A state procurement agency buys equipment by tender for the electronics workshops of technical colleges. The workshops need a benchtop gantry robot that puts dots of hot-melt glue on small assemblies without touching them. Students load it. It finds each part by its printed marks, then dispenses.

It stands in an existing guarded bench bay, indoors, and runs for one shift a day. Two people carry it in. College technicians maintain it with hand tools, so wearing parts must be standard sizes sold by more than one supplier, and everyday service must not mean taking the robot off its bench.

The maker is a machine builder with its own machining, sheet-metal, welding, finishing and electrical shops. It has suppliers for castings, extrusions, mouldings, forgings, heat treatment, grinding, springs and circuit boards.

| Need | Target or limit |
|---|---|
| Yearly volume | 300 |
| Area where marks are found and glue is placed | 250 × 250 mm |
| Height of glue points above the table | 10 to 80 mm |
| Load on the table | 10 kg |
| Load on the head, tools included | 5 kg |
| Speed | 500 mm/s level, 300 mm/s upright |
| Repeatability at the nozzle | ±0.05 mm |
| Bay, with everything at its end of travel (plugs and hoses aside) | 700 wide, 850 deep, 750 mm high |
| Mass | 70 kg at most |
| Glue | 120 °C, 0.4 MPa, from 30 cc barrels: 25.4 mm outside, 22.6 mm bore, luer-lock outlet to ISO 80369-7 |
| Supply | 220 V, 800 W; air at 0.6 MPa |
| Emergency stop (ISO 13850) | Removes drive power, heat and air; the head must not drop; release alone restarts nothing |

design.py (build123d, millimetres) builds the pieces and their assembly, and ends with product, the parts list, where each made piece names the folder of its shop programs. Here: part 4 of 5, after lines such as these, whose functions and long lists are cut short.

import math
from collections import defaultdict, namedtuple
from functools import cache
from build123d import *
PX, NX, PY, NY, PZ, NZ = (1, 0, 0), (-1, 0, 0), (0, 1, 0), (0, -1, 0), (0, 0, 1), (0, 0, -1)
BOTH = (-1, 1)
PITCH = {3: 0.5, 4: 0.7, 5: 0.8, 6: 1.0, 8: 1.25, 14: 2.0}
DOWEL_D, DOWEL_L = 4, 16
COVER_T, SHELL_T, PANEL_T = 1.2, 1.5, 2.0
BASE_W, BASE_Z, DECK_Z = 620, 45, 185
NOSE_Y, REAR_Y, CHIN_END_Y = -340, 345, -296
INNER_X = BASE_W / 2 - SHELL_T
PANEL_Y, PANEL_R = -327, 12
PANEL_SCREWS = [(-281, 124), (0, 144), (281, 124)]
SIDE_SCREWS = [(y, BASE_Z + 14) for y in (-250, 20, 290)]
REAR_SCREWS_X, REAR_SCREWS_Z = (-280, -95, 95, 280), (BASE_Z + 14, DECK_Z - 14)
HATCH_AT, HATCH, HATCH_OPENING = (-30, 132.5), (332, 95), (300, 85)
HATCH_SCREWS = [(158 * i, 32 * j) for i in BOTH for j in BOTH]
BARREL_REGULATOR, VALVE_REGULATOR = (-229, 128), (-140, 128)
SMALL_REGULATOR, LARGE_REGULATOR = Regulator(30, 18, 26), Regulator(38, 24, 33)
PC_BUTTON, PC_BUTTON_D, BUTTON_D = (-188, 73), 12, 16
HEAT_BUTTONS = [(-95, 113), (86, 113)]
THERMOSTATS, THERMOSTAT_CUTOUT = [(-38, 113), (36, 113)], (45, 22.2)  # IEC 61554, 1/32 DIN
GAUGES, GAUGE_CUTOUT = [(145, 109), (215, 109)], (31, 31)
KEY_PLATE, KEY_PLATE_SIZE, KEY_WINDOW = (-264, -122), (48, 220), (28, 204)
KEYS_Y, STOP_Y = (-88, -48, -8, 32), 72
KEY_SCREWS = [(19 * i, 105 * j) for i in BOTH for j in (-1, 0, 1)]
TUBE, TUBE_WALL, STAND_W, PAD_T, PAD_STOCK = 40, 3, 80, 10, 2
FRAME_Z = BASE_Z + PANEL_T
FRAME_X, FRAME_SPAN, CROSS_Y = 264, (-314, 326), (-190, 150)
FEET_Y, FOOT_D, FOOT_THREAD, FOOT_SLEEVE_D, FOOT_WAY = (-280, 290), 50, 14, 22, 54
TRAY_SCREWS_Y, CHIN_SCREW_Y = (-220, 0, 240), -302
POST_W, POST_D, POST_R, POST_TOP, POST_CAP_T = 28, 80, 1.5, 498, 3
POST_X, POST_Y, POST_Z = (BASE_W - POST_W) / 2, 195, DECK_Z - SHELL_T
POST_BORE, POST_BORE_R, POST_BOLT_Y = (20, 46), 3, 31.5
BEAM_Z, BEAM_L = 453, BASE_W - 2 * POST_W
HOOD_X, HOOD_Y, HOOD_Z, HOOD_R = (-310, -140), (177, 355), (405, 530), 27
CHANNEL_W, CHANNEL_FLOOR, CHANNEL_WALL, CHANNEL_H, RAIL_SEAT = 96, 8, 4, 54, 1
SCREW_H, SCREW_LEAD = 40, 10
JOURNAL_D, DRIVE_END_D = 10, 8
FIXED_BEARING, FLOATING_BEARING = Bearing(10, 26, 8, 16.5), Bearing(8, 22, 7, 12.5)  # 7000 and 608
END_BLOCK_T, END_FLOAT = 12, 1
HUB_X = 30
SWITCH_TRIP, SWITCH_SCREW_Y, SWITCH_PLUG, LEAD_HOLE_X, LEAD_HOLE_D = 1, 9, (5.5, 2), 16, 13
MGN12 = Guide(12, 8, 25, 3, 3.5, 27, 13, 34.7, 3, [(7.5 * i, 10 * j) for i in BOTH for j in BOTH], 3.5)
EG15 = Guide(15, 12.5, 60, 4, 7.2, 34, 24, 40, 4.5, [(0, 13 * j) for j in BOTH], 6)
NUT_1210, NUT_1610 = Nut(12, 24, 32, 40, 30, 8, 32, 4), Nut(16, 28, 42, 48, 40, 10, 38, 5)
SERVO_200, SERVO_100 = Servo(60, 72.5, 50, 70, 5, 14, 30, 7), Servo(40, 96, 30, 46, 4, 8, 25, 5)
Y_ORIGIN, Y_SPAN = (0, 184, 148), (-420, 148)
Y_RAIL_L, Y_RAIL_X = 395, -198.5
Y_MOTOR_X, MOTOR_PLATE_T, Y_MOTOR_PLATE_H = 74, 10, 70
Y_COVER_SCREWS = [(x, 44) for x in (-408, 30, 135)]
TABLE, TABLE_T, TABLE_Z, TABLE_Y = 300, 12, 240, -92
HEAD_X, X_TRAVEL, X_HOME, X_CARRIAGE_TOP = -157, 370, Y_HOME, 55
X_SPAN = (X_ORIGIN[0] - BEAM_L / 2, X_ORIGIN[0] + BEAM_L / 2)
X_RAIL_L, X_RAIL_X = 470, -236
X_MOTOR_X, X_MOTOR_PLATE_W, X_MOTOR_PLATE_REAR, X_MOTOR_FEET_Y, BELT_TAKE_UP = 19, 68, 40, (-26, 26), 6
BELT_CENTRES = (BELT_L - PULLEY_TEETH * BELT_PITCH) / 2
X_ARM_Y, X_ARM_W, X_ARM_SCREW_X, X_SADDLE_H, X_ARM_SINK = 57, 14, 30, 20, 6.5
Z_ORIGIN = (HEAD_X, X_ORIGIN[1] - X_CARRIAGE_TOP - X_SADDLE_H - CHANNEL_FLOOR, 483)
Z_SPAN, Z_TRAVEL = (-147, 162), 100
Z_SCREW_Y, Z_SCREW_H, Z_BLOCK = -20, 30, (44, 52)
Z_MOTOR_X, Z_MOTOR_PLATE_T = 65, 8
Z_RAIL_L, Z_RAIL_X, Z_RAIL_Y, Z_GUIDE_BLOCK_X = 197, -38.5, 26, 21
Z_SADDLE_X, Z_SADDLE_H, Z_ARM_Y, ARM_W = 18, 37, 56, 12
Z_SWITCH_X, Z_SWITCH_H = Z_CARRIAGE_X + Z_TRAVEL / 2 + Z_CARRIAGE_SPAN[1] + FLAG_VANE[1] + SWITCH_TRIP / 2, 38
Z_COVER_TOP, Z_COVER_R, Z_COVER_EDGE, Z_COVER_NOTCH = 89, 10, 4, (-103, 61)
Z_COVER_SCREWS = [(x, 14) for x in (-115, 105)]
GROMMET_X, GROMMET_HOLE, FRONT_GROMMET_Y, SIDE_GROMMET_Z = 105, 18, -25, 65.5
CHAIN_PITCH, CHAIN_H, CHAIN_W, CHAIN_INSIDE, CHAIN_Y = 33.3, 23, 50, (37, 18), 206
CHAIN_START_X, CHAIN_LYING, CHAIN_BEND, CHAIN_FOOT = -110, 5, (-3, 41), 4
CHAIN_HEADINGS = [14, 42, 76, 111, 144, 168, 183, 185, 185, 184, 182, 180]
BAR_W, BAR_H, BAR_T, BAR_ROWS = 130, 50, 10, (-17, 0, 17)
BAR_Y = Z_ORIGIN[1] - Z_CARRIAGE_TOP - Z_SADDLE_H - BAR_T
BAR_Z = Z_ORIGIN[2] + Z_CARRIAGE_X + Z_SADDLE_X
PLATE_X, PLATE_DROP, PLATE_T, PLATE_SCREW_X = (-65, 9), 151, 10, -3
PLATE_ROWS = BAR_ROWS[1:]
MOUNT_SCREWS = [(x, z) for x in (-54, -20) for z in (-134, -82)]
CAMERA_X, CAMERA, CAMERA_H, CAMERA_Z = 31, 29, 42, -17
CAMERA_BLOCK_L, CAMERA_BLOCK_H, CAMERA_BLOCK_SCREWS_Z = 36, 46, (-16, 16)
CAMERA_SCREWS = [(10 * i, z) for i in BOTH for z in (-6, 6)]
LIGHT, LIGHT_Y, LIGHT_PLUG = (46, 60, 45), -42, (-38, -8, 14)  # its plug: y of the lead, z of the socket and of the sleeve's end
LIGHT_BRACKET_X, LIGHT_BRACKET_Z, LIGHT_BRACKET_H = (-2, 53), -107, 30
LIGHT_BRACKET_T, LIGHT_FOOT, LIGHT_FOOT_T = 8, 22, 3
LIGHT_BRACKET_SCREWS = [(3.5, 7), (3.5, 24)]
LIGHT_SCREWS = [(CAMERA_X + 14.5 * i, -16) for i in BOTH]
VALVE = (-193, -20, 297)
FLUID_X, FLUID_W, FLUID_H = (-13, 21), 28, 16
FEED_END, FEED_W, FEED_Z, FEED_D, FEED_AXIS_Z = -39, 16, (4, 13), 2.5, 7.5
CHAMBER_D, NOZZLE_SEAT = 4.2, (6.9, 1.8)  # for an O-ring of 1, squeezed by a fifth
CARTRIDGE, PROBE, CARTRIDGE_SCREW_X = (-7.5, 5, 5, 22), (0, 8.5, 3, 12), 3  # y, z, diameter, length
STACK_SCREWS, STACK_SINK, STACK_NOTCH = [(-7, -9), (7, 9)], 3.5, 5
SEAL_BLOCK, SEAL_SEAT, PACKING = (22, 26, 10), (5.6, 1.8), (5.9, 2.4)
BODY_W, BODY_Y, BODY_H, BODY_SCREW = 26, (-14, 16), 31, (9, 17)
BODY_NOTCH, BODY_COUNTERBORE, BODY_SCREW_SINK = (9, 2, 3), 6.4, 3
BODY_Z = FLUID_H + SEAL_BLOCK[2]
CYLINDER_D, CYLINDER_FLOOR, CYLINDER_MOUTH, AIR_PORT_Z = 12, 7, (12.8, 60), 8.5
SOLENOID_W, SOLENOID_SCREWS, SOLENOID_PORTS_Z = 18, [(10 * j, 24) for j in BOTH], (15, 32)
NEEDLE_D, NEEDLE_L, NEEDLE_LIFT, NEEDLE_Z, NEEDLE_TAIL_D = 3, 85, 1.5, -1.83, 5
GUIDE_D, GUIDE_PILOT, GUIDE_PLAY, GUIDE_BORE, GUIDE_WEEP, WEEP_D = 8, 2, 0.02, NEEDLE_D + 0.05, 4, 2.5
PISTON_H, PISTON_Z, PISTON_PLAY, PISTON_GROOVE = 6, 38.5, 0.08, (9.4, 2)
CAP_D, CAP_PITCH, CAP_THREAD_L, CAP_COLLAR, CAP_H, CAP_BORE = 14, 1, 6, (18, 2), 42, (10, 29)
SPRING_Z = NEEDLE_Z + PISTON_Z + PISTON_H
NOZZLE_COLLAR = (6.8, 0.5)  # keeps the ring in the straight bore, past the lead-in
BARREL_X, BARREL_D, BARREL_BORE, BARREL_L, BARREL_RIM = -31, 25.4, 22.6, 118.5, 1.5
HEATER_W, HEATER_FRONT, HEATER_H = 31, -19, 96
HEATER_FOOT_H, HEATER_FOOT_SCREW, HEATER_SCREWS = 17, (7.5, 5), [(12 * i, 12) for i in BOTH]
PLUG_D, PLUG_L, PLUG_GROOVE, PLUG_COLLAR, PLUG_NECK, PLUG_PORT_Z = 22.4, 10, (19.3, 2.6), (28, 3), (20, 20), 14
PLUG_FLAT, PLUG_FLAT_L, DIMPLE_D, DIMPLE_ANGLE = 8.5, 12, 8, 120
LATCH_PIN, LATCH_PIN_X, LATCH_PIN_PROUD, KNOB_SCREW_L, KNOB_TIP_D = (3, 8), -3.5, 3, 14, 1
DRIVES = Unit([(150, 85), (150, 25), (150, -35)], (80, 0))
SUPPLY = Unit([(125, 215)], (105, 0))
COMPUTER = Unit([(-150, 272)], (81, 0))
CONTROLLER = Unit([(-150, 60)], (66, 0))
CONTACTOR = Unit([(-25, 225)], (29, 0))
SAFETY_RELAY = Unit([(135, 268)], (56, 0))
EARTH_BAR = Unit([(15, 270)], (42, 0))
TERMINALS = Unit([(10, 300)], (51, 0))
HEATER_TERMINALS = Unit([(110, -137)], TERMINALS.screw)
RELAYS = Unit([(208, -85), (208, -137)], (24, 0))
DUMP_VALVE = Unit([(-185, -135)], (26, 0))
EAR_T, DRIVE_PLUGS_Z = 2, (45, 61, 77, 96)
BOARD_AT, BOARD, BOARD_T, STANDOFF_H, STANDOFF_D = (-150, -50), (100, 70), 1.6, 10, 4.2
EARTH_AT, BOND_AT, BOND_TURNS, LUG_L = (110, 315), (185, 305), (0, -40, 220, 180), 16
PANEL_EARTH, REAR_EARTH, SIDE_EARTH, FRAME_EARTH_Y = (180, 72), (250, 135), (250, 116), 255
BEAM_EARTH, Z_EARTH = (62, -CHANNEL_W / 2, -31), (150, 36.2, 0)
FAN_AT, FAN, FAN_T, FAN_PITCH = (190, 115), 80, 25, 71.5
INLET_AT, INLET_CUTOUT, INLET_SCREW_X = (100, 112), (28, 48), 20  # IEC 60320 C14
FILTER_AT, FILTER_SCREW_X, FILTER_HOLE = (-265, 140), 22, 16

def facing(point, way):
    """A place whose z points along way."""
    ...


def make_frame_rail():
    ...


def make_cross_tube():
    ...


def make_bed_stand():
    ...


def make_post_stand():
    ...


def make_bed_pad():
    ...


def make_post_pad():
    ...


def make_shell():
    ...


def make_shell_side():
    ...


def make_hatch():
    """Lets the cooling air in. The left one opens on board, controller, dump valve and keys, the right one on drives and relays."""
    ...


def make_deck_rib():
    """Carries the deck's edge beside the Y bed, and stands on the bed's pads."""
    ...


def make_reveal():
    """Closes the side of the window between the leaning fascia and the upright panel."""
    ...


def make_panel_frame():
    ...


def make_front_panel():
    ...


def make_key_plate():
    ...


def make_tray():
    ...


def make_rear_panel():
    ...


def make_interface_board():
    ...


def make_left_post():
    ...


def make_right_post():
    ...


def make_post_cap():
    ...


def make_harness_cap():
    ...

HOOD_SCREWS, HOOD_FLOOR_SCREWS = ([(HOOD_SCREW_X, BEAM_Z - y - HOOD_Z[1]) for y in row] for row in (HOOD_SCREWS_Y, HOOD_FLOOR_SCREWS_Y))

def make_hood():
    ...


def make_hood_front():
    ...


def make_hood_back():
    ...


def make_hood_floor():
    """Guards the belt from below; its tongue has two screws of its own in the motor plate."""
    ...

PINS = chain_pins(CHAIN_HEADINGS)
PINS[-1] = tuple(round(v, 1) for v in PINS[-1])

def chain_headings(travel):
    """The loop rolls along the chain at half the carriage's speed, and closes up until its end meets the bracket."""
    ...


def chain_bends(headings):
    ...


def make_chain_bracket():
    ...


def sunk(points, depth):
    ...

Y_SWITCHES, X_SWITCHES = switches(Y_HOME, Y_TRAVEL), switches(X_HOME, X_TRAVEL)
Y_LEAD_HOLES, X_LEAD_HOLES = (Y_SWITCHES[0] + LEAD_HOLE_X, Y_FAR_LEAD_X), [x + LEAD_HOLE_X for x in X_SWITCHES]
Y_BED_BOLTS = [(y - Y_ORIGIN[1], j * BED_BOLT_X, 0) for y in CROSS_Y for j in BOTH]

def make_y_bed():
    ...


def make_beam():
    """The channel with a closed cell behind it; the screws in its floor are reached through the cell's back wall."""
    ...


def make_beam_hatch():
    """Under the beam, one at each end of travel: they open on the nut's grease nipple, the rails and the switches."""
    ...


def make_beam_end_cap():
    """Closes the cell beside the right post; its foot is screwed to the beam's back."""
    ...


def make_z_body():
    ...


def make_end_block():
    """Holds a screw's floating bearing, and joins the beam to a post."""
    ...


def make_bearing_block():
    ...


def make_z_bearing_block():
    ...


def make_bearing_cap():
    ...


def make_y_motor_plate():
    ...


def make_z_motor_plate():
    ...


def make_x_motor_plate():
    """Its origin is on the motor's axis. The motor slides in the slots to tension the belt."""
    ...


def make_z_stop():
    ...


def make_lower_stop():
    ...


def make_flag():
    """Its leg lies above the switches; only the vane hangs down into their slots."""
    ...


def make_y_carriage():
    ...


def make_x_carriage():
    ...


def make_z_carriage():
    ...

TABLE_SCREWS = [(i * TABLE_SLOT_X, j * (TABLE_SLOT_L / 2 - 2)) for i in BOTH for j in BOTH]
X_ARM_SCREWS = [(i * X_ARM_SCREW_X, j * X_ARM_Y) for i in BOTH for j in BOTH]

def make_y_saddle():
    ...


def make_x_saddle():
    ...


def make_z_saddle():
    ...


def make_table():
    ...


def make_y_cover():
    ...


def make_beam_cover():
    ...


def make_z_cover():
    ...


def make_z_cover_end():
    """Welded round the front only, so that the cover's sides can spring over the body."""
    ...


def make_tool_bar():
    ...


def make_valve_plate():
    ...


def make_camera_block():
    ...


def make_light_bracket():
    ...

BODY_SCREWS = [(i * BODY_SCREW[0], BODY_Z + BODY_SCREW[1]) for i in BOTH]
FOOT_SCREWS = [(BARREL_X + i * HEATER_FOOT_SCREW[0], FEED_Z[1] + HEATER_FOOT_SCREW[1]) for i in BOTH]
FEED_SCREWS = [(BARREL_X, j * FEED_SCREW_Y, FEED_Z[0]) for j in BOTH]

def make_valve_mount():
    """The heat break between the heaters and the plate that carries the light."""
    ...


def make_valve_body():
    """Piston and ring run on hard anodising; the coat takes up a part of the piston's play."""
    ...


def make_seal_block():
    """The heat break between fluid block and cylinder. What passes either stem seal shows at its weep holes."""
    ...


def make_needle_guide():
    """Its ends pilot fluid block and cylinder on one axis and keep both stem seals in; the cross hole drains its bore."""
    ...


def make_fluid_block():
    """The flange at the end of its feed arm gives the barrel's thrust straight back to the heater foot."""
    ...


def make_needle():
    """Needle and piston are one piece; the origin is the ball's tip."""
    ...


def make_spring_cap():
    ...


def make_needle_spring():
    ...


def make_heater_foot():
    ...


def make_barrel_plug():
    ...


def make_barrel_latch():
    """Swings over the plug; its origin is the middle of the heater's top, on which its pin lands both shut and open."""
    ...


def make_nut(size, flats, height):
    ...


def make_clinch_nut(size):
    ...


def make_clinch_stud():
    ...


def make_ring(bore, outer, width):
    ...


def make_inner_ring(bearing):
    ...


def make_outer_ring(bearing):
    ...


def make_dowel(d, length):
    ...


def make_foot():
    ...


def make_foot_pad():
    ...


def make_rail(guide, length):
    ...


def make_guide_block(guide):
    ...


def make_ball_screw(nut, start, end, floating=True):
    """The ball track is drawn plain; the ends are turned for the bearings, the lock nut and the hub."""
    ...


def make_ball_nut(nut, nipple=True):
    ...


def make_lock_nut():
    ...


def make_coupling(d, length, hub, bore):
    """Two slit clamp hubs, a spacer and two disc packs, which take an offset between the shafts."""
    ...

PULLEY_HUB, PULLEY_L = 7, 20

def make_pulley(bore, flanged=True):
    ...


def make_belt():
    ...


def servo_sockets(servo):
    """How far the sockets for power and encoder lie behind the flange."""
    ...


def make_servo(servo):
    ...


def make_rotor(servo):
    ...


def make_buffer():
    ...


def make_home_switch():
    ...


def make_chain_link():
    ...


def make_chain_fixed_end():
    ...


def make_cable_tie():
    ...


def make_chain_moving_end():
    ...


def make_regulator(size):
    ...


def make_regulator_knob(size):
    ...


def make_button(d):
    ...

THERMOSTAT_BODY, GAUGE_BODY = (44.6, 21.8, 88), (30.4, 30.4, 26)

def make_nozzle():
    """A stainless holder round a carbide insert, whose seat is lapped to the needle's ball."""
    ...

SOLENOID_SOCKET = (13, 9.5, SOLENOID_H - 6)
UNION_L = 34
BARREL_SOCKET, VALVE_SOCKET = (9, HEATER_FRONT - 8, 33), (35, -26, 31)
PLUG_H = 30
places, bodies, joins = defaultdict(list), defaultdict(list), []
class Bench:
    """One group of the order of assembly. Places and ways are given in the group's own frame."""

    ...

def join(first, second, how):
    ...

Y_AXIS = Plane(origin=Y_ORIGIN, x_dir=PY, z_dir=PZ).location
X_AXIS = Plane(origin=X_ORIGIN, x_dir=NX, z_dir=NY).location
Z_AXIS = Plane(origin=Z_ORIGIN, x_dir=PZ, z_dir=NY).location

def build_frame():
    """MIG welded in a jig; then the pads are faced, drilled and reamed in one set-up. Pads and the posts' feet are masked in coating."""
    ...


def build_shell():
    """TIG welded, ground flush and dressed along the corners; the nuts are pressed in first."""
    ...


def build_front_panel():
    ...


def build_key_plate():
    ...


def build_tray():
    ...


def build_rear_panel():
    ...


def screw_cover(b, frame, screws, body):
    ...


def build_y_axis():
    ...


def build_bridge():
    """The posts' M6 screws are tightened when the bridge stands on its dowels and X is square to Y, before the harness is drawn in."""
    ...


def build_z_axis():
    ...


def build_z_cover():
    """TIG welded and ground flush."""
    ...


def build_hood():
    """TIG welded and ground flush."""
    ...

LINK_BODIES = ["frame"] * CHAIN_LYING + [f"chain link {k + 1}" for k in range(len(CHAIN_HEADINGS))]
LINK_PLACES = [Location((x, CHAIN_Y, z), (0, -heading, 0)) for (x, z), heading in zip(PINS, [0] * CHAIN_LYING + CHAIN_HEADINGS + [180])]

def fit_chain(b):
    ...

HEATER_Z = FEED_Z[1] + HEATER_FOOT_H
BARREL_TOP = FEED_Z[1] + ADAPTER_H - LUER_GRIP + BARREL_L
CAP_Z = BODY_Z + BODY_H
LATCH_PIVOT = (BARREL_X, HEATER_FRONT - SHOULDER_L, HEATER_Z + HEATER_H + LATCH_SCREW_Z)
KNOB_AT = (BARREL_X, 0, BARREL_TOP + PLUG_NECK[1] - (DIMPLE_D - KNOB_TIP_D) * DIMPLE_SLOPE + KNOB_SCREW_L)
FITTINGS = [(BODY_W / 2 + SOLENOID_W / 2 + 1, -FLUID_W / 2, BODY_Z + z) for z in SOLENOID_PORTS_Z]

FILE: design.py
def build_valve():
    """The needle guide pilots fluid block and cylinder, so the stack goes back in line after each cleaning."""
    b = Bench("valve", Pos(*VALVE), "head")
    b.put("Fluid block")
    g = Bench("nozzle", b.frame, "head")
    g.put("Nozzle")
    g.put("Nozzle seal", (0, 0, (NOZZLE_COLLAR[1] + NOZZLE_SEAT[1]) / 2), PZ)
    b.take(g, NZ, 30)
    b.screws("Sealing washer", NX, [(FEED_END, 0, FEED_AXIS_Z)])
    b.screws("Button screw M3x5", NX, [(FEED_END - 1, 0, FEED_AXIS_Z)])
    b.put("Luer adapter", (BARREL_X, 0, FEED_Z[1]), PZ)
    b.put("Needle packing", (0, 0, FLUID_H - GUIDE_PILOT), PZ)
    b.put("Needle guide", (0, 0, FLUID_H - GUIDE_PILOT), PZ)
    b.put("Seal block", (0, 0, FLUID_H), PZ)
    g = Bench("cylinder", b.frame * Pos(0, 0, BODY_Z), "head")
    g.put("Valve body")
    g.put("Stem seal", (0, 0, GUIDE_PILOT + SEAL_SEAT[1] / 2), NZ)
    b.take(g, PZ, 60)
    b.screws("Stack screw", NZ, [(x, y, STACK_SINK) for x, y in STACK_SCREWS])
    g = Bench("needle", b.frame, "needle")
    g.put("Needle", (0, 0, NEEDLE_Z))
    g.put("Piston seal", (0, 0, NEEDLE_Z + PISTON_Z + PISTON_H / 2), NZ)
    b.take(g, PZ, 80)
    b.put("Needle spring", (0, 0, SPRING_Z), PZ)
    b.put("Spring cap", (0, 0, CAP_Z), PZ)
    b.screws("Set screw M5x20", PZ, [(0, 0, NEEDLE_Z + NEEDLE_L + NEEDLE_LIFT + 20)])
    b.screws("Thin nut M5", PZ, [(0, 0, CAP_Z + CAP_H)])
    b.put("Stem seal", facing((BODY_W / 2 + 0.6, 0, BODY_Z + AIR_PORT_Z), PX), PX)
    b.put("Solenoid", (BODY_W / 2, 0, BODY_Z), PX)
    b.screws("Cap screw M3x20", PX, [(BODY_W / 2 + SOLENOID_W - 3, y, BODY_Z + z) for y, z in SOLENOID_SCREWS])
    b.screws("Push-in fitting", NY, FITTINGS)
    b.put("Valve heater", way=PX)
    b.screws("Set screw M4x4", NY, [(CARTRIDGE_SCREW_X, -FLUID_W / 2, CARTRIDGE[1])])
    b.put("Valve mount", (0, BODY_Y[1], 0), PY)
    b.screws("Valve screw", NY, [(x, BODY_Y[0] + BODY_SCREW_SINK, z) for x, z in BODY_SCREWS])
    g = Bench("barrel heater", b.frame * Pos(BARREL_X, 0, HEATER_Z), "head")
    g.put("Heater foot", (0, 0, -HEATER_FOOT_H))
    g.unit({"Barrel heater": None, "Barrel heater box": None}, (0, 0, 0), PZ)
    g.screws("Cap screw M3x25", NZ, [(x, y, -HEATER_FOOT_H) for x, y in HEATER_SCREWS])
    b.take(g, PZ)
    b.screws("Cap screw M3x12", NZ, sunk(FEED_SCREWS, STACK_SINK))
    b.screws("Cap screw M3x40", NY, [(x, HEATER_FRONT + 3, z) for x, z in FOOT_SCREWS], travel=60)
    b.put("Barrel", (BARREL_X, 0, BARREL_TOP - BARREL_L), PZ, 130)  # barrel and plug pull out by hand when the latch is open
    g = Bench("barrel plug", b.frame * Pos(BARREL_X, 0, BARREL_TOP), "head")
    g.put("Barrel plug")
    g.put("Plug seal", (0, 0, -PLUG_L / 2), NZ)
    g.put("Elbow fitting", facing((-PLUG_FLAT, 0, PLUG_PORT_Z), NX) * Rot(0, 0, -90), NX)
    b.take(g, PZ, 40)
    g = Bench("latch", b.frame * Pos(BARREL_X, 0, HEATER_Z + HEATER_H), "latch")
    latch = g.put("Barrel latch")
    join(g.put("Latch pin", facing((LATCH_PIN_X, HEATER_FRONT + LATCH_PIN_PROUD, LATCH_PIN[0] / 2), NY), PY, 15), latch, "press")
    b.take(g, NY, 60)
    b.screws("Latch pivot", NY, [LATCH_PIVOT])
    b.screws("Clamp knob", PZ, [KNOB_AT], "clamp knob")
    b.screws("Heater plug", PZ, [VALVE_SOCKET, (BARREL_X + BARREL_SOCKET[0], BARREL_SOCKET[1], HEATER_Z + BARREL_SOCKET[2])], travel=20)
    return b


CAMERA_AT = (CAMERA_X, -CAMERA_BLOCK_L - CAMERA / 2, CAMERA_Z)
LIGHT_AT = (CAMERA_X, LIGHT_Y, LIGHT_BRACKET_Z)
LIGHT_LEAD, TIES_Z = (CAMERA_X, LIGHT_Y + LIGHT_PLUG[0]), (-85, -15, 60)
TOOLS = Pos(HEAD_X, BAR_Y, BAR_Z)


def build_tools():
    b = Bench("tools", TOOLS, "head")
    b.put("Valve plate")
    b.put("Light bracket", (0, -PLATE_T, LIGHT_BRACKET_Z), NY)
    b.screws("Cap screw M4x16", NY, [(x, -PLATE_T - LIGHT_BRACKET_T, LIGHT_BRACKET_Z + z) for x, z in LIGHT_BRACKET_SCREWS])
    b.put("Coaxial light", LIGHT_AT, NZ)
    b.screws("Cap screw M3x8", PZ, [(x, y - PLATE_T, LIGHT_BRACKET_Z + LIGHT_FOOT_T) for x, y in LIGHT_SCREWS])
    b.screws("Button screw M4x6", NY, [(CAMERA_X - 14, LIGHT_AT[1] - LIGHT[1] / 2, LIGHT_BRACKET_Z - 10)])
    b.take(build_valve(), NY)
    b.screws("Cap screw M4x20", PY, [(x, 0, z) for x, z in MOUNT_SCREWS])
    b.put("Tool bar", way=PY)
    b.screws("Cap screw M4x14", NY, [(PLATE_SCREW_X, 4 - PLATE_T, z) for z in PLATE_ROWS])
    g = Bench("camera", TOOLS, "head")
    g.put("Camera block", (CAMERA_X, 0, 0))
    g.put("Camera", CAMERA_AT, NY)
    g.screws("Cap screw M3x30", PY, [(CAMERA_X + x, -10, z) for x, z in CAMERA_SCREWS])
    g.put("Lens", Pos(*CAMERA_AT) * Pos(0, 0, -8), NZ)
    b.take(g, NY)
    b.screws("Cap screw M4x12", PY, [(CAMERA_X, BAR_T - 5, z) for z in CAMERA_BLOCK_SCREWS_Z])
    return b


UNIONS = [Location((-200, -90, 426), (0, -24, 0)), Location((-181.5, -90, 422), (0, -21, 0))]


def build_robot():
    """Screws in the axes, the head and the valve go in with medium threadlocker."""
    b, back = Bench("robot"), Z_ORIGIN[1] + CHANNEL_FLOOR
    b.take(build_frame())
    b.take(build_shell(), PZ, 200)
    b.take(build_y_axis(), PZ)
    b.screws("Sunk screw M5x16", PZ, [tuple((Y_AXIS * Pos(*p)).position) for p in Y_BED_BOLTS], travel=90)
    b.put("Y cover", Y_AXIS, PZ)
    screw_cover(b, Y_AXIS, Y_COVER_SCREWS, "frame")
    b.put("Table", (0, TABLE_Y, TABLE_Z), PZ, body="table")
    b.screws("Table screw", PZ, [(x, TABLE_Y + y, TABLE_Z - TABLE_T / 2) for x, y in TABLE_SCREWS], "table")
    b.take(build_key_plate(), PZ, 60)
    b.screws("Button screw M3x5", PZ, [(KEY_PLATE[0] + x, KEY_PLATE[1] + y, DECK_Z + SHELL_T) for x, y in KEY_SCREWS])
    b.take(build_bridge(), PZ)
    b.screws("Cap screw M8x30", NZ, [(i * POST_X, POST_Y + j * POST_BOLT_Y, POST_Z - PAD_T) for i in BOTH for j in BOTH], travel=170)
    for i, piece in zip(BOTH, ("Harness cap", "Post cap")):
        b.put(piece, (i * POST_X, POST_Y, POST_TOP), PZ)
        b.screws("Sunk screw M3x8", PZ, [(i * POST_X, POST_Y + j * POST_BOLT_Y, POST_TOP + POST_CAP_T) for j in BOTH])
    join(b.put("Harness grommet", (-POST_X, POST_Y, POST_TOP), PZ), "Harness cap-1", "glue")
    b.take(build_z_axis(), NY)
    b.screws("Cap screw M5x20", PY, [(HEAD_X + x, back + X_SADDLE_H - X_ARM_SINK, BEAM_Z + z) for x, z in X_ARM_SCREWS], "carriage")
    b.put("Hood floor", (HOOD_X[0], HOOD_Y[1], HOOD_Z[1]), PY, 90)
    b.screws("Cap screw M4x8", PY, [(HOOD_X[0] + x, HOOD_Y[1] - SHELL_T, HOOD_Z[1] + z) for x, z in HOOD_FLOOR_SCREWS])
    b.take(build_hood(), PZ)
    b.screws("Bonding screw M4x8", PY, [(HOOD_X[0] + x, HOOD_Y[1], HOOD_Z[1] + z) for x, z in HOOD_SCREWS])
    fit_chain(b)
    b.take(build_z_cover(), NY)
    screw_cover(b, Z_AXIS, Z_COVER_SCREWS, "carriage")
    b.take(build_tools(), NY)
    b.screws("Cap screw M5x16", NY, [(HEAD_X + Z_ARM_Y, BAR_Y + 5, BAR_Z + z) for z in BAR_ROWS], "head")
    b.screws("Cap screw M5x25", NY, [(HEAD_X - Z_ARM_Y, BAR_Y - PLATE_T + 5, BAR_Z + z) for z in BAR_ROWS], "head", 30)
    b.step([b.copy("Tube union", at, "head") for at in UNIONS], NY)
    b.steps.append({"put": [b.copy("Cable tie", TOOLS * Pos(*LIGHT_LEAD, z), "head") for z in TIES_Z], "in_place": "tied"})
    b.take(build_front_panel(), NY)
    b.screws("Button screw M4x6", NY, [(x, PANEL_Y, z) for x, z in PANEL_SCREWS])
    b.take(build_tray(), NZ)
    for i in BOTH:
        b.screws("Button screw M4x6", NZ, [(i * FRAME_X, y, BASE_Z) for y in (CHIN_SCREW_Y, *TRAY_SCREWS_Y)])
        b.screws("Button screw M4x6", (i, 0, 0), [(i * BASE_W / 2, y, z) for y, z in SIDE_SCREWS])
    for k, (x, y) in enumerate((i * FRAME_X, y) for i in BOTH for y in FEET_Y):
        g = Bench(f"foot {k + 1}", Pos(x, y, 0))
        g.unit({"Levelling foot": None, "Foot pad": None}, (0, 0, 0), None)
        g.put("Foot lock nut", facing((0, 0, FRAME_Z), NZ), PZ, 80)
        b.take(g, NZ, 80)
    for i in BOTH:
        b.put("Hatch", (i * (BASE_W + SHELL_T) / 2, *HATCH_AT), (i, 0, 0))
        b.screws("Bonding screw M3x5", (i, 0, 0), [(i * (BASE_W / 2 + SHELL_T), HATCH_AT[0] + y, HATCH_AT[1] + z) for y, z in HATCH_SCREWS])
    b.take(build_rear_panel(), PY)
    b.screws("Button screw M3x5", PY, [(x, REAR_Y + SHELL_T, z) for x in REAR_SCREWS_X for z in REAR_SCREWS_Z])
    return b


# ---------------------------------------------------------------- cables and air tubes

CABLE, GREY, ORANGE, TUBING = "black rubber", "#5a504e rubber", "#d9701a rubber", "#cfc8c8 plastic"
RED, GREEN = "red plastic", "green plastic"
BEND = 3.3  # bend radius in diameters
ROW_GAP, CHAIN_LANE, POST_LANE = 7.4, 6, 5.2
POST_ROW_X, POST_LANE_Y, BASE_LANE_Z = -302.4, 182, 150
DROP_ROW_X, DROP_LANE_Z, DROP_LANE = HEAD_X - 32.5, 585, 5
DRIVE_LOOP_X, DRIVE_LANE, BEAM_LANE = 256, 8, 6.2
BOARD_CHANNELS_X, BOARD_OUTPUT_Y, BOARD_SUPPLY = (-21, -3, 15, 33), 24, (-41, 10)
BOARD_INPUT, BOARD_BRAKE_INPUT = (-4, -27), (32, -27)


def waypoint(body, point, way):
    return [body, [round(v, 2) for v in point], [round(v, 4) for v in Vector(way).normalized()]]


def run(body, d, corners):
    """Straight runs from corner to corner, with a bend at each."""
    p = [Vector(c) for c in corners]
    ways = [(b - a).normalized() for a, b in zip(p, p[1:])]
    through = [waypoint(body, p[0], ways[0])]
    for corner, a, b in zip(p[1:], ways, ways[1:]):
        reach = max(BEND * d * math.tan(math.radians(a.get_angle(b)) / 2), d)
        through += [waypoint(body, corner - a * reach, a), waypoint(body, corner + b * reach, b)]
    return through + [waypoint(body, p[-1], ways[-1])]


def wire(d, finish, *corners):
    return {"d": d, "finish": finish, "through": run("frame", d, corners)}


def terminal(unit, x, y, z, k=0):
    return unit.spots[k][0] + x, unit.spots[k][1] + y, FRAME_Z + z


def on_board(x, y):
    return BOARD_AT[0] + x, BOARD_AT[1] + y, BASE_Z + STANDOFF_H + BOARD_T


def behind_panel(at, depth, x=0, z=0):
    return at[0] + x, PANEL_Y + depth, at[1] + z


def rise(point, z):
    """A terminal, and the corner straight above or below it."""
    return [point, (*point[:2], z)]


def lead(point, y):
    """A terminal, and the corner straight before or behind it."""
    return [point, (point[0], y, point[2])]


def link(d, finish, start, *rest):
    *between, end = rest
    return wire(d, finish, *start, *between, *end[::-1])


def from_drive(k, plug, y, z=0):
    """From a drive's plug out over the frame's rail, where its service loop lies, and along the rail to y."""
    at = terminal(DRIVES, 83, -11, DRIVE_PLUGS_Z[plug] + z, k)
    x = DRIVE_LOOP_X + DRIVE_LANE * (k if y > at[1] else 2 - k)
    return [at, (x, *at[1:]), (x, y, at[2])]


def from_earth_bar(way, z):
    return rise(terminal(EARTH_BAR, 28 - 8 * way, 0, 8), z)


def up_post(row, lane, turn_y):
    """Corners from the base, round the left stand and up the post to under the hood."""
    x, y, z = POST_ROW_X + ROW_GAP * row, POST_LANE_Y + POST_LANE * lane, BASE_LANE_Z - CHAIN_LANE * lane
    return [(x, turn_y, z), (x, y, z), (x, y, PINS[0][1] + ROW_GAP * (0.5 - row))]


def harness(d, finish, row, lane, start, turn_y, inside, *outside):
    """From the base up the post, along the chain and into the Z housing; outside: waypoints of the loop to a tool."""
    y, offset, post = CHAIN_Y + CHAIN_LANE * (lane - 2), ROW_GAP * (0.5 - row), up_post(row, lane, turn_y)
    level = post[-1][2]
    through = run("frame", d, [*start, *post, (-240, post[-1][1], level), (-170, y, level), (PINS[0][0], y, level)])
    for at, body in list(zip(LINK_PLACES, LINK_BODIES))[CHAIN_LYING - 1:]:
        through.append(waypoint(body, (at * Pos(CHAIN_PITCH / 2, y - CHAIN_Y, offset)).position, at.x_axis.direction))
    x, z, top = DROP_ROW_X - ROW_GAP * row, DROP_LANE_Z - DROP_LANE * lane, PINS[-1][1] - offset
    through += run("carriage", d, [(PINS[-1][0] - 14, y, top), (x, y, top), (x, y, z), (x, inside[0], z), *inside[1:]])
    return {"d": d, "finish": finish, "through": through + [waypoint("head", *p) for p in outside]}


def front_exit(x, z, y=75):
    x, z, face = HEAD_X - FRONT_GROMMET_Y + x, Z_ORIGIN[2] + GROMMET_X + z, Z_ORIGIN[1] - Z_COVER_TOP
    return [y, (x, y, z), (x, face - 3, z)]


def side_exit(y, z):
    y, z = Z_ORIGIN[1] - SIDE_GROMMET_Z + y, Z_ORIGIN[2] + GROMMET_X + z
    return [134, (HEAD_X - 25, 110, z), (HEAD_X - 25, y, z), (HEAD_X - CHANNEL_W / 2 - 5, y, z)]


def union_end(k, end):
    """A tube's waypoint at a union's upper (1) or lower (-1) mouth."""
    return (UNIONS[k] * Pos(0, 0, end * UNION_L / 2)).position, -UNIONS[k].z_axis.direction


def head_cables():
    """The loops in front of the housing hold the slack for the Z stroke."""
    valve, tools = Bench("", Pos(*VALVE)).point, Bench("", TOOLS).point
    valve_plug = valve((*VALVE_SOCKET[:2], VALVE_SOCKET[2] + PLUG_H))
    barrel_plug = valve((BARREL_X + BARREL_SOCKET[0], BARREL_SOCKET[1], HEATER_Z + BARREL_SOCKET[2] + PLUG_H))
    elbow = valve((BARREL_X - PLUG_FLAT - 18, -13, BARREL_TOP + PLUG_PORT_Z))
    coil = valve((BODY_W / 2 + SOLENOID_SOCKET[0], SOLENOID_SOCKET[1], BODY_Z + SOLENOID_SOCKET[2]))
    camera = tools((CAMERA_X - 6, CAMERA_AT[1], CAMERA_Z + CAMERA_H + 36))
    light = tools((*LIGHT_LEAD, LIGHT_BRACKET_Z + LIGHT_PLUG[2]))
    ports = [valve((x, y - 13, z)) for x, y, z in FITTINGS]
    power, encoder = (Bench("", Z_AXIS).point((Z_MOTOR_X + x, Z_SCREW_Y + SERVO_100.flange / 2 + 8, Z_SCREW_H)) for x in servo_sockets(SERVO_100))
    switch = Bench("", Z_AXIS).point((Z_SWITCH_X + SWITCH_PLUG[0], CHANNEL_W / 2 - CHANNEL_WALL - SWITCH_PLUG[1], Z_SWITCH_H))
    lug = Bench("", Z_AXIS).point((Z_EARTH[0] - LUG_L, Z_EARTH[1], 2.5))
    exhaust = side_exit(3.5, 2.5)
    return [
        harness(5, CABLE, 0, 0, [*from_drive(0, 2, 118), (-100, 118, 124)], 118, [encoder[1], (DROP_ROW_X, *encoder[1:]), encoder]),
        harness(6, ORANGE, 0, 3, [*from_drive(0, 1, 115), (-100, 115, 108)], 115, [power[1], power]),
        harness(3, CABLE, 1, 4, rise(terminal(CONTROLLER, -45, 38, 32), 126), 98, [switch[1], switch]),
        harness(2.5, GREEN, 0.5, 1.5, [*from_earth_bar(7, 110), (-66, 262, 110), (-66, 90, 110)], 90, [lug[1], lug]),
        harness(5, CABLE, 0, 1, lead(terminal(COMPUTER, 0, -65, 46), 108), 108, front_exit(4.5, 2), ((-124, -31, 570), NZ), (camera, NZ)),
        harness(3.5, CABLE, 0, 2, rise(on_board(BOARD_CHANNELS_X[1], BOARD_OUTPUT_Y), 138), -15, front_exit(3, -4),
                ((-120, -48, 560), NZ), *[(tools((*LIGHT_LEAD, z)), NZ) for z in TIES_Z[::-1]], (light, NZ)),
        harness(4.5, GREY, 0, 4, [*rise(terminal(HEATER_TERMINALS, -16.5, 8, 20), 120), (-60, -70, 120)], -70, front_exit(-3, -4),
                ((-147, -35, 549), (-2, -3, -2)), ((-182, -60, 499), (1, 0, -3)), ((-138, -62, 425), NZ), (valve_plug, NZ)),
        harness(4.5, GREY, 1, 3, [*rise(terminal(HEATER_TERMINALS, -38.5, 8, 20), 126), (-90, -85, 126)], -85, front_exit(-4.5, 1.5),
                ((-151, -45, 557), (-2, -3, -2)), ((-203, -70, 508), (-1, 0, -4)), ((-207, -58, 440), (0, 1, -5)), (barrel_plug, NZ)),
        harness(3, CABLE, 1, 2, rise(on_board(BOARD_CHANNELS_X[0], BOARD_OUTPUT_Y), 138), -26, front_exit(-0.5, 5.5),
                ((-148, -38, 562), (-2, -3, -2)), ((-194, -58, 505), NZ), ((-145, -25, 435), (0, 1, -3)), (coil, NZ)),
        harness(4, TUBING, 1, 1, lead(behind_panel(BARREL_REGULATOR, 60, -8, 6), -245), -245, side_exit(0, -4.5),
                ((-224, -30, 530), (0, -1, -3)), ((-232, -66, 468), (-1, -1, -3)), (elbow, PY)),
        harness(6, TUBING, 1, 0, lead(behind_panel(VALVE_REGULATOR, 60, -8, 6), -230), -230, side_exit(-3.5, 2.5),
                ((-223, -82, 507), (0, -1, -4)), union_end(0, 1), union_end(0, -1), ((-174, -86, 362), (1, 1, -4)), (ports[0], PY)),
        {"d": 6, "finish": TUBING, "through": [
            *run("carriage", 6, [(HEAD_X - 40, *exhaust[-1][1:]), exhaust[-1]]),
            *[waypoint("head", *p) for p in (((-211, -82, 507), (0, -1, -4)), union_end(1, 1), union_end(1, -1), ((-169, -86, 378), (1, 2, -8)), (ports[1], PY))]]},
    ]


def beam_switch_lead(k):
    """From its switch back into the beam's cell, along the cell's bottom to the open end under the hood, and down the post."""
    x_axis, x, depth = Bench("", X_AXIS).point, X_LEAD_HOLES[k] + 2.5, -24 - 6 * k
    post = [(*corner[:2], min(corner[2], PINS[0][1])) for corner in up_post(0.55 * k, BEAM_LANE, 104 + 4 * k)]
    cell = [x_axis(p) for p in ((x, 42, depth), (x, 0, depth), (x, 0, SWITCH_PLUG[1]), (X_SWITCHES[k] + SWITCH_PLUG[0], 0, SWITCH_PLUG[1]))]
    behind = rise((post[-1][0], *cell[0][1:]), post[-1][2])
    return wire(3, CABLE, *rise(terminal(CONTROLLER, -38 + 7 * k, 38, 32), post[0][2]), *post, *behind[::-1], *cell)


def bed_switch_lead(k):
    y_axis = Bench("", Y_AXIS).point
    plug, corner = (y_axis((x, 0, SWITCH_PLUG[1])) for x in (Y_SWITCHES[k] + SWITCH_PLUG[0], Y_LEAD_HOLES[k] + 2.5))
    return link(3, CABLE, [plug, *rise(corner, 103)], (-75, 98 - 20 * k, 103), rise(terminal(CONTROLLER, -10 - 7 * k, 38, 32), 103))


def axis_cables():
    y_axis, x_axis = Bench("", Y_AXIS).point, Bench("", X_AXIS).point
    reach = SERVO_200.flange / 2 + 8
    y_power, y_encoder = (y_axis((Y_MOTOR_X + x, 0, SCREW_H - reach)) for x in servo_sockets(SERVO_200))
    x_power, x_encoder = (x_axis((X_MOTOR_X - x, -reach, SCREW_H - BELT_CENTRES)) for x in servo_sockets(SERVO_200))
    upper, lower = up_post(0, 5, 122), up_post(1, 5, 125)
    return [
        link(6, ORANGE, from_drive(2, 1, 131), (205, 131, 108), (205, y_power[1], 108), rise(y_power, 108)),
        link(5, CABLE, from_drive(2, 2, 132), (205, 132, 124), (205, 295, 124), (60, 295, 124), rise(y_encoder, 124)),
        link(6, ORANGE, from_drive(1, 1, 122), (-100, 122, 108), *upper, (-256, *upper[-1][1:]), (-256, x_power[1], upper[-1][2]),
             rise(x_power, upper[-1][2])),
        link(5, CABLE, from_drive(1, 2, 125), *lower, (-256, *lower[-1][1:]), (-235, 250, lower[-1][2]), rise(x_encoder, lower[-1][2] + 2)),
        *[switch_lead(k) for switch_lead in (bed_switch_lead, beam_switch_lead) for k in range(2)],
        *[link(4, GREY, from_drive(k, 3, -102 + 5 * k), (70, -102 + 5 * k, 110), (-60, -102 + 5 * k, 110),
               rise(terminal(CONTROLLER, 36 + 7 * k, -38, 32), 110)) for k in range(3)],
    ]


def mains_cables():
    inlet = [(INLET_AT[0] + x, REAR_Y + SHELL_T - 36, INLET_AT[1] - 14) for x in (-7, 0, 7)]
    way = [terminal(TERMINALS, 38.5 - 11 * k, -8, 20) for k in range(8)]
    cables = [
        link(2.5, "brown plastic", lead(inlet[0], 298), rise(way[0], 98)),
        link(2.5, "blue plastic", lead(inlet[1], 280), rise(way[1], 98)),
        wire(2.5, GREEN, *lead(inlet[2], 295), (150, 295, 60), (150, EARTH_AT[1], FRAME_Z + 2.5), (EARTH_AT[0] + LUG_L, EARTH_AT[1], FRAME_Z + 2.5)),
        link(5, CABLE, rise(way[2], 90), rise(terminal(SUPPLY, -92, 18, 16), 90)),
        link(5, CABLE, rise(way[5], 105), rise(terminal(CONTACTOR, 0, 22, 40), 105)),
        *[link(5, CABLE, from_drive(k, 0, 134 + 6 * k), (75 + 6 * k, 134 + 6 * k, 92), (50 + 6 * k, 180 + 6 * k, 112 + 6 * k),
               rise(terminal(CONTACTOR, 15 - 7 * k, -22, 40), 112 + 6 * k)) for k in range(3)],
    ]
    for k, (i, case, button) in enumerate(zip(BOTH, THERMOSTATS, HEAT_BUTTONS)):
        cables += [
            link(3.5, CABLE, rise(way[7 - k], 93), (-62 + 5 * k, 270, 93), (-62 + 5 * k, -228, 93), lead(behind_panel(button, 26, 3 * i), -228)),
            link(3, CABLE, lead(behind_panel(button, 26, -3 * i), -222), lead(behind_panel(case, THERMOSTAT_BODY[2], 19 * i), -222)),
        ]
    return cables


def heater_cables():
    """The heaters' cables part at their terminals: power to the relays, the Pt100 pairs to the temperature controllers."""
    def way(k, y, z):
        return rise(terminal(HEATER_TERMINALS, 11 * k - 38.5, y, 20), z)

    cables = [link(4, RED, rise(terminal(CONTACTOR, -10, -22, 40), 114), (-52, 180, 114), (-52, -115, 114), way(4, 8, 114))]
    for k, (i, case) in enumerate(zip(BOTH, THERMOSTATS)):
        sensor, output, ready = (behind_panel(case, THERMOSTAT_BODY[2], x * i, 5) for x in (10, 0, -10))
        cables += [
            link(3, RED, way(7 - k, 8 - 16 * k, 90), rise(terminal(RELAYS, -24, -15, 23, k), 90)),
            link(3, GREY, lead(sensor, -160), way(1 + 2 * k, -8, 96)),
            link(3, GREY, lead(output, -222 + 4 * k), (70, -222 + 4 * k, output[2]), rise(terminal(RELAYS, 24, -15, 23, k), 96)),
            link(3, GREY, lead(ready, -226), (-84 - 4 * k, -226, ready[2]), rise(terminal(CONTROLLER, 29 - 7 * k, -38, 32), 105)),
        ]
    return cables


def earth_bonds():
    def from_lug(k, z):
        place = Location((*BOND_AT, FRAME_Z + k + 2.5), (0, 0, BOND_TURNS[k]))
        end, corner = (tuple((place * Pos(reach, 0, 0)).position) for reach in (LUG_L, LUG_L + 10))
        return [end, *rise(corner, z)]

    front, frame = behind_panel(PANEL_EARTH, PANEL_T + 3.5, LUG_L), (FRAME_X - LUG_L, FRAME_EARTH_Y, FRAME_Z + TUBE + 3.5)
    side, rear = (INNER_X - 3.5, SIDE_EARTH[0] + LUG_L, SIDE_EARTH[1]), (REAR_EARTH[0] + LUG_L, REAR_Y - 3.5, REAR_EARTH[1])
    sinks = [terminal(DRIVES, -75, 0, 52, k) for k in range(3)]
    beam, post = Bench("", X_AXIS).point((BEAM_EARTH[0] + LUG_L, BEAM_EARTH[1] - 2.5, BEAM_EARTH[2])), up_post(1.2, BEAM_LANE, 112)
    return [wire(2.5, GREEN, *corners) for corners in (
        [*from_lug(0, 78), (190, 284, 78), (65, 284, 78), *from_earth_bar(0, 78)[::-1]],
        *[[*from_earth_bar(1 + k, at[2]), (62 - 4 * k, 240, at[2]), (62 - 4 * k, *at[1:]), at] for k, at in enumerate(sinks)],
        [*from_earth_bar(4, 84), *rise(terminal(SUPPLY, -92, 25, 16), 84)[::-1]],
        [*from_earth_bar(5, 94), (47, 240, 94), (47, -228, 94), (239, -228, 94), (239, *front[1:]), front],
        [*from_earth_bar(6, post[0][2]), (-70, 262, post[0][2]), (-70, *post[0][1:]), *post, (post[-1][0], *beam[1:]), beam],
        [*from_lug(1, frame[2]), (220, *frame[1:]), frame],
        [*from_lug(2, side[2]), *lead(side, 288)[::-1]],
        [*from_lug(3, rear[2]), (278, BOND_AT[1], rear[2]), (278, *rear[1:]), rear])]


def control_cables():
    def supply(y, z):
        return rise(terminal(SUPPLY, -92, y, 16), z)

    def key(y, depth, z, x=0):
        return rise((KEY_PLATE[0] + x, KEY_PLATE[1] + y, DECK_Z + SHELL_T - depth), z)

    def safety(y, z, x):
        at = terminal(SAFETY_RELAY, -50, y, z - FRAME_Z)
        return [at, (x, *at[1:])]

    *program_keys, reset_key = KEYS_Y
    return [
        link(4, RED, supply(-25, 85), (15, 184, 85), lead(terminal(COMPUTER, 60, -65, 38), 184)),
        link(4, RED, supply(-19, 104), (46, 175, 104), (46, 105, 104), rise(terminal(CONTROLLER, 50, 38, 32), 98)),
        link(4, RED, supply(-13, 106), (15, 247, 106), rise(terminal(CONTACTOR, 15, 22, 40), 106)),
        link(4, RED, rise(terminal(CONTACTOR, -10, -26, 40), 102), (-48, 172, 102), (-48, -40, 102), rise(on_board(*BOARD_SUPPLY), 102)),
        *[link(1.6, finish, supply(6 - 6 * k, 84), (196 + 3 * k, 250, 84), (196 + 3 * k, 290, 84),
               lead((FAN_AT[0] - 27 + 3 * k, REAR_Y - FAN_T, FAN_AT[1] - 35), 298)) for k, finish in enumerate((RED, "black plastic"))],
        # Safety relay: its supply, both channels of the stop, the reset key, the contactor's coil and mirror contact, the controller's stop input
        link(3, RED, supply(-7, 115), safety(-7, 115, 60)),
        *[link(3, RED, key(STOP_Y, 34, 131, 3 * i), (-72 + 2 * i, -5 * i, 131), safety(-3.5 - 3.5 * i, 131, -72 + 2 * i)) for i in BOTH],
        link(3, GREY, key(reset_key, 26, 135), (-78, -20, 135), safety(7, 131, -78)),
        link(3, RED, rise(terminal(CONTACTOR, -19, 22, 40), 123), safety(0, 123, -20)),
        link(3, GREY, rise(terminal(CONTACTOR, -10, 22, 40), 123), safety(-7, 123, -10)),
        link(3, GREY, rise(terminal(CONTROLLER, 40, 38, 32), 123), safety(7, 123, -110)),
        *[link(3, GREY, key(y, 26, 142), (-225, -90 + 8 * k, 142), rise(terminal(CONTROLLER, -50 + 8 * k, -38, 32), 120)) for k, y in enumerate(program_keys)],
        link(3, GREY, lead(behind_panel(PC_BUTTON, 26), -260), (-235, -225, 93), (-235, 150, 93), lead(terminal(COMPUTER, -60, -65, 44), 185)),
        link(5, "blue plastic", lead(terminal(COMPUTER, 30, -65, 46), 150), rise(terminal(CONTROLLER, 30, 38, 32), 102)),
        link(4, GREY, rise(terminal(CONTROLLER, BOARD_INPUT[0], -38, 32), 104), rise(on_board(*BOARD_INPUT), 104)),
        link(3, CABLE, rise(on_board(BOARD_CHANNELS_X[2], BOARD_OUTPUT_Y), 140), lead(terminal(DUMP_VALVE, 0, 11, 93), -100)),
        # Z brake: from the Z drive's brake output to the board, and from the board to the pair in the Z motor's cable
        link(3, GREY, from_drive(0, 3, -108, 5), (70, -108, 106), (-90, -108, 106), rise(on_board(*BOARD_BRAKE_INPUT), 106)),
        link(3, CABLE, from_drive(0, 1, 110, 5), (40, 110, 113), rise(on_board(BOARD_CHANNELS_X[3], BOARD_OUTPUT_Y), 113)),
        *[link(3, GREY, lead(behind_panel(at, GAUGE_BODY[2], -10, -10), -164 + 4 * k), (-75, -164 + 4 * k, 99),
               rise(terminal(CONTROLLER, 7 + 7 * k, -38, 32), 99)) for k, at in enumerate(GAUGES)],
    ]


def air_tubes():
    tubes = [link(8, "blue plastic", lead((FILTER_AT[0], REAR_Y + SHELL_T - 12, FILTER_AT[1]), 305), (-220, 255, 160), (-220, 20, 160),
                  lead(terminal(DUMP_VALVE, 0, 22, 68), -60))]
    for i, regulator, gauge in zip(BOTH, (BARREL_REGULATOR, VALVE_REGULATOR), GAUGES):
        y = -220 + 3 * i
        tubes += [link(6, TUBING, lead(terminal(DUMP_VALVE, 10 * i, -22, 68), -180), lead(behind_panel(regulator, 60, 8, 6), -215)),
                  link(4, TUBING, lead(behind_panel(regulator, 60, 0, -8), y), (-105, y, 104), (105, y, 104), lead(behind_panel(gauge, GAUGE_BODY[2] + 10), y))]
    return tubes

# ---------------------------------------------------------------- materials and finishes

STEEL, SHEET, ALUMINIUM, PROFILE = "mild steel S235", "steel DC01", "aluminium 6061-T6", "aluminium 6063-T6"
GALVANISED, DARK_ANODISED = "galvanised steel DX51D", "#4b4442 anodised"
WHITE, DARK, BRIGHT, BLACK = "#f1ece7 paint", "#4b4442 paint", "aluminium", "black plastic"


def made(folder, material, finish, *threads):
    return {"folder": folder, "material": material, "finish": finish, **({"threads": list(threads)} if threads else {})}


def bought(name, material, finish, grams, *threads):
    return {"bought": name, "material": material, "finish": finish, "grams": grams, **({"threads": list(threads)} if threads else {})}


def standard(name, finish="blackened steel"):
    return {"bought": name, "finish": finish}


def thread(male, d, start, way, length, pitch=None):
    return {"male": male, "d": d, "pitch": pitch or PITCH[d], "from": list(start), "to": [s + w * length for s, w in zip(start, way)]}


def male(d, span, pitch=None):
    return thread(True, d, (0, 0, span[0]), PZ, span[1] - span[0], pitch)


def female(d, span, pitch=None):
    return thread(False, d, (0, 0, span[0]), PZ, span[1] - span[0], pitch)


def taps(d, length, way, points):
    return [thread(False, d, p, way, length) for p in points]


def guide_taps(guide):
    return taps(guide.screw, guide.thread, NZ, [(x, y, guide.block_h) for x, y in guide.holes])


def chain_joints():
    """The hinges between the links that roll; the last pin closes the loop on the carriage."""
    joints = []
    for k, bend in enumerate(chain_bends(CHAIN_HEADINGS)):
        x, z = PINS[CHAIN_LYING + k]
        joints.append({"name": f"chain pin {k + 1}", "type": "hinge", "on": LINK_BODIES[CHAIN_LYING + k - 1], "moves": LINK_BODIES[CHAIN_LYING + k],
                       "at": [x, CHAIN_Y, z], "axis": NY, "range": [(CHAIN_BEND[0] if k else 0) - bend, CHAIN_BEND[1] - bend], "limp": True})
    return joints


def traverse(start, end, speed, **others):
    count = math.ceil(abs(end - start) / 20)
    steps = []
    for k in range(1, count + 1):
        move = {name: round(a + (b - a) * k / count, 2) for name, (a, b) in {"X": (start, end), **others}.items()}
        bends = zip(chain_bends(chain_headings(move["X"])), chain_bends(CHAIN_HEADINGS))
        move |= {f"chain pin {n}": round(now - drawn, 2) for n, (now, drawn) in enumerate(bends, 1) if n not in (5, 9)}
        steps.append({"move": move, "seconds": round(abs(end - start) / count / speed, 3), "steady": True})
    return steps


def shot():
    return [{"move": {"needle": NEEDLE_LIFT}, "seconds": 0.1}, {"move": {"needle": 0}, "seconds": 0.1}]


def copies(piece, part):
    return [at * part for at in places[piece]]


if __name__ == "__main__":
    robot = build_robot()
    assembly = Compound(children=[
        *copies("Frame rail", make_frame_rail()),  # Frame rail
        *copies("Cross tube", make_cross_tube()),  # Cross tube
        *copies("Bed stand", make_bed_stand()),  # Bed stand
        *copies("Post stand", make_post_stand()),  # Post stand
        *copies("Bed pad", make_bed_pad()),  # Bed pad
        *copies("Post pad", make_post_pad()),  # Post pad
        *copies("Shell", make_shell()),  # Shell
        *copies("Shell side", make_shell_side()),  # Shell side
        *copies("Hatch", make_hatch()),  # Hatch
        *copies("Deck rib", make_deck_rib()),  # Deck rib
        *copies("Reveal", make_reveal()),  # Reveal
        *copies("Panel frame", make_panel_frame()),  # Panel frame
        *copies("Front panel", make_front_panel()),  # Front panel
        *copies("Key plate", make_key_plate()),  # Key plate
        *copies("Tray", make_tray()),  # Tray
        *copies("Rear panel", make_rear_panel()),  # Rear panel
        *copies("Interface board", make_interface_board()),  # Interface board
        *copies("Left post", make_left_post()),  # Left post
        *copies("Right post", make_right_post()),  # Right post
        *copies("Post cap", make_post_cap()),  # Post cap
        *copies("Harness cap", make_harness_cap()),  # Harness cap
        *copies("Hood", make_hood()),  # Hood
        *copies("Hood front", make_hood_front()),  # Hood front
        *copies("Hood back", make_hood_back()),  # Hood back
        *copies("Hood floor", make_hood_floor()),  # Hood floor
        *copies("Chain bracket", make_chain_bracket()),  # Chain bracket
        *copies("Y bed", make_y_bed()),  # Y bed
        *copies("Beam", make_beam()),  # Beam
        *copies("Beam hatch", make_beam_hatch()),  # Beam hatch
        *copies("Beam end cap", make_beam_end_cap()),  # Beam end cap
        *copies("Z body", make_z_body()),  # Z body
        *copies("End block", make_end_block()),  # End block
        *copies("Bearing block", make_bearing_block()),  # Bearing block
        *copies("Z bearing block", make_z_bearing_block()),  # Z bearing block
        *copies("Bearing cap", make_bearing_cap()),  # Bearing cap
        *copies("Y motor plate", make_y_motor_plate()),  # Y motor plate
        *copies("X motor plate", make_x_motor_plate()),  # X motor plate
        *copies("Z motor plate", make_z_motor_plate()),  # Z motor plate
        *copies("Z stop", make_z_stop()),  # Z stop
        *copies("Lower stop", make_lower_stop()),  # Lower stop
        *copies("Flag", make_flag()),  # Flag
        *copies("Y carriage", make_y_carriage()),  # Y carriage
        *copies("X carriage", make_x_carriage()),  # X carriage
        *copies("Z carriage", make_z_carriage()),  # Z carriage
        *copies("Y saddle", make_y_saddle()),  # Y saddle
        *copies("X saddle", make_x_saddle()),  # X saddle
        *copies("Z saddle", make_z_saddle()),  # Z saddle
        *copies("Table", make_table()),  # Table
        *copies("Y cover", make_y_cover()),  # Y cover
        *copies("Beam cover", make_beam_cover()),  # Beam cover
        *copies("Z cover", make_z_cover()),  # Z cover
        *copies("Z cover end", make_z_cover_end()),  # Z cover end
        *copies("Tool bar", make_tool_bar()),  # Tool bar
        *copies("Valve plate", make_valve_plate()),  # Valve plate
        *copies("Camera block", make_camera_block()),  # Camera block
        *copies("Light bracket", make_light_bracket()),  # Light bracket
        *copies("Valve mount", make_valve_mount()),  # Valve mount
        *copies("Valve body", make_valve_body()),  # Valve body
        *copies("Seal block", make_seal_block()),  # Seal block
        *copies("Needle guide", make_needle_guide()),  # Needle guide
        *copies("Fluid block", make_fluid_block()),  # Fluid block
        *copies("Nozzle", make_nozzle()),  # Nozzle
        *copies("Needle", make_needle()),  # Needle
        *copies("Spring cap", make_spring_cap()),  # Spring cap
        *copies("Needle spring", make_needle_spring()),  # Needle spring
        *copies("Heater foot", make_heater_foot()),  # Heater foot
        *copies("Barrel plug", make_barrel_plug()),  # Barrel plug
        *copies("Barrel latch", make_barrel_latch()),  # Barrel latch
        *copies("Foot sleeve", make_ring(FOOT_THREAD, FOOT_SLEEVE_D, TUBE)),  # Foot sleeve
        *copies("Clinch nut M3", make_clinch_nut(3)),  # Clinch nut M3
        *copies("Clinch nut M4", make_clinch_nut(4)),  # Clinch nut M4
        *copies("Tray earth stud", make_clinch_stud()),  # Tray earth stud
        *copies("Dowel", make_dowel(DOWEL_D, DOWEL_L)),  # Dowel
        *copies("Latch pin", make_dowel(*LATCH_PIN)),  # Latch pin
        *copies("Levelling foot", make_foot()),  # Levelling foot
        *copies("Foot pad", make_foot_pad()),  # Foot pad
        *copies("Foot lock nut", make_nut(14, 21, 7)),  # Foot lock nut
        *copies("Y rail", make_rail(MGN12, Y_RAIL_L)),  # Y rail
        *copies("X rail", make_rail(MGN12, X_RAIL_L)),  # X rail
        *copies("Z rail", make_rail(EG15, Z_RAIL_L)),  # Z rail
        *copies("Guide block 12", make_guide_block(MGN12)),  # Guide block 12
        *copies("Guide block 15", make_guide_block(EG15)),  # Guide block 15
        *copies("Y ball screw", make_ball_screw(NUT_1610, Y_SPAN[0] + END_BLOCK_T - 1, HUB_X + 12)),  # Y ball screw
        *copies("Y ball nut", make_ball_nut(NUT_1610)),  # Y ball nut
        *copies("X ball screw", make_ball_screw(NUT_1210, X_SPAN[0] + END_BLOCK_T - 1, HUB_X + PULLEY_L)),  # X ball screw
        *copies("X ball nut", make_ball_nut(NUT_1210)),  # X ball nut
        *copies("Z ball screw", make_ball_screw(NUT_1210, Z_SPAN[0] + 1, HUB_X + 9, False)),  # Z ball screw
        *copies("Z ball nut", make_ball_nut(NUT_1210, nipple=False)),  # Z ball nut
        *copies("Thrust bearing outer ring", make_outer_ring(FIXED_BEARING)),  # Thrust bearing outer ring
        *copies("Thrust bearing inner ring", make_inner_ring(FIXED_BEARING)),  # Thrust bearing inner ring
        *copies("End bearing outer ring", make_outer_ring(FLOATING_BEARING)),  # End bearing outer ring
        *copies("End bearing inner ring", make_inner_ring(FLOATING_BEARING)),  # End bearing inner ring
        *copies("Lock nut", make_lock_nut()),  # Lock nut
        *copies("Y coupling", make_coupling(29, 33, 11, SERVO_200.shaft)),  # Y coupling
        *copies("Z coupling", make_coupling(19, 26, 9, SERVO_100.shaft)),  # Z coupling
        *copies("Screw pulley", make_pulley(DRIVE_END_D)),  # Screw pulley
        *copies("Motor pulley", make_pulley(SERVO_200.shaft, flanged=False)),  # Motor pulley
        *copies("Belt", make_belt()),  # Belt
        *copies("Servo 200 W", make_servo(SERVO_200)),  # Servo 200 W
        *copies("Rotor 200 W", make_rotor(SERVO_200)),  # Rotor 200 W
        *copies("Servo 100 W", make_servo(SERVO_100)),  # Servo 100 W
        *copies("Rotor 100 W", make_rotor(SERVO_100)),  # Rotor 100 W
        *copies("Buffer", make_buffer()),  # Buffer
        *copies("Home switch", make_home_switch()),  # Home switch
        *copies("Limit switch", make_home_switch()),  # Limit switch
        *copies("Chain link", make_chain_link()),  # Chain link
        *copies("Chain fixed end", make_chain_fixed_end()),  # Chain fixed end
        *copies("Cable tie", make_cable_tie()),  # Cable tie
        *copies("Cable bush", make_ring(LEAD_HOLE_D - 2, LEAD_HOLE_D + 0.2, CHANNEL_FLOOR)),  # Cable bush
        *copies("Chain moving end", make_chain_moving_end()),  # Chain moving end
        *copies("Barrel regulator", make_regulator(SMALL_REGULATOR)),  # Barrel regulator
        *copies("Barrel regulator nut", make_ring(SMALL_REGULATOR.neck, SMALL_REGULATOR.neck + 6, 4)),  # Barrel regulator nut
        *copies("Barrel regulator knob", make_regulator_knob(SMALL_REGULATOR)),  # Barrel regulator knob
        *copies("Valve regulator", make_regulator(LARGE_REGULATOR)),  # Valve regulator
        *copies("Valve regulator nut", make_ring(LARGE_REGULATOR.neck, LARGE_REGULATOR.neck + 6, 4)),  # Valve regulator nut
        *copies("Valve regulator knob", make_regulator_knob(LARGE_REGULATOR)),  # Valve regulator knob
        *copies("Computer button", make_button(PC_BUTTON_D)),  # Computer button
        *copies("Heater button", make_button(BUTTON_D)),  # Heater button
        *copies("Key", make_button(BUTTON_D)),  # Key
        *copies("Button nut M12", make_nut(12, 14, 2.5)),  # Button nut M12
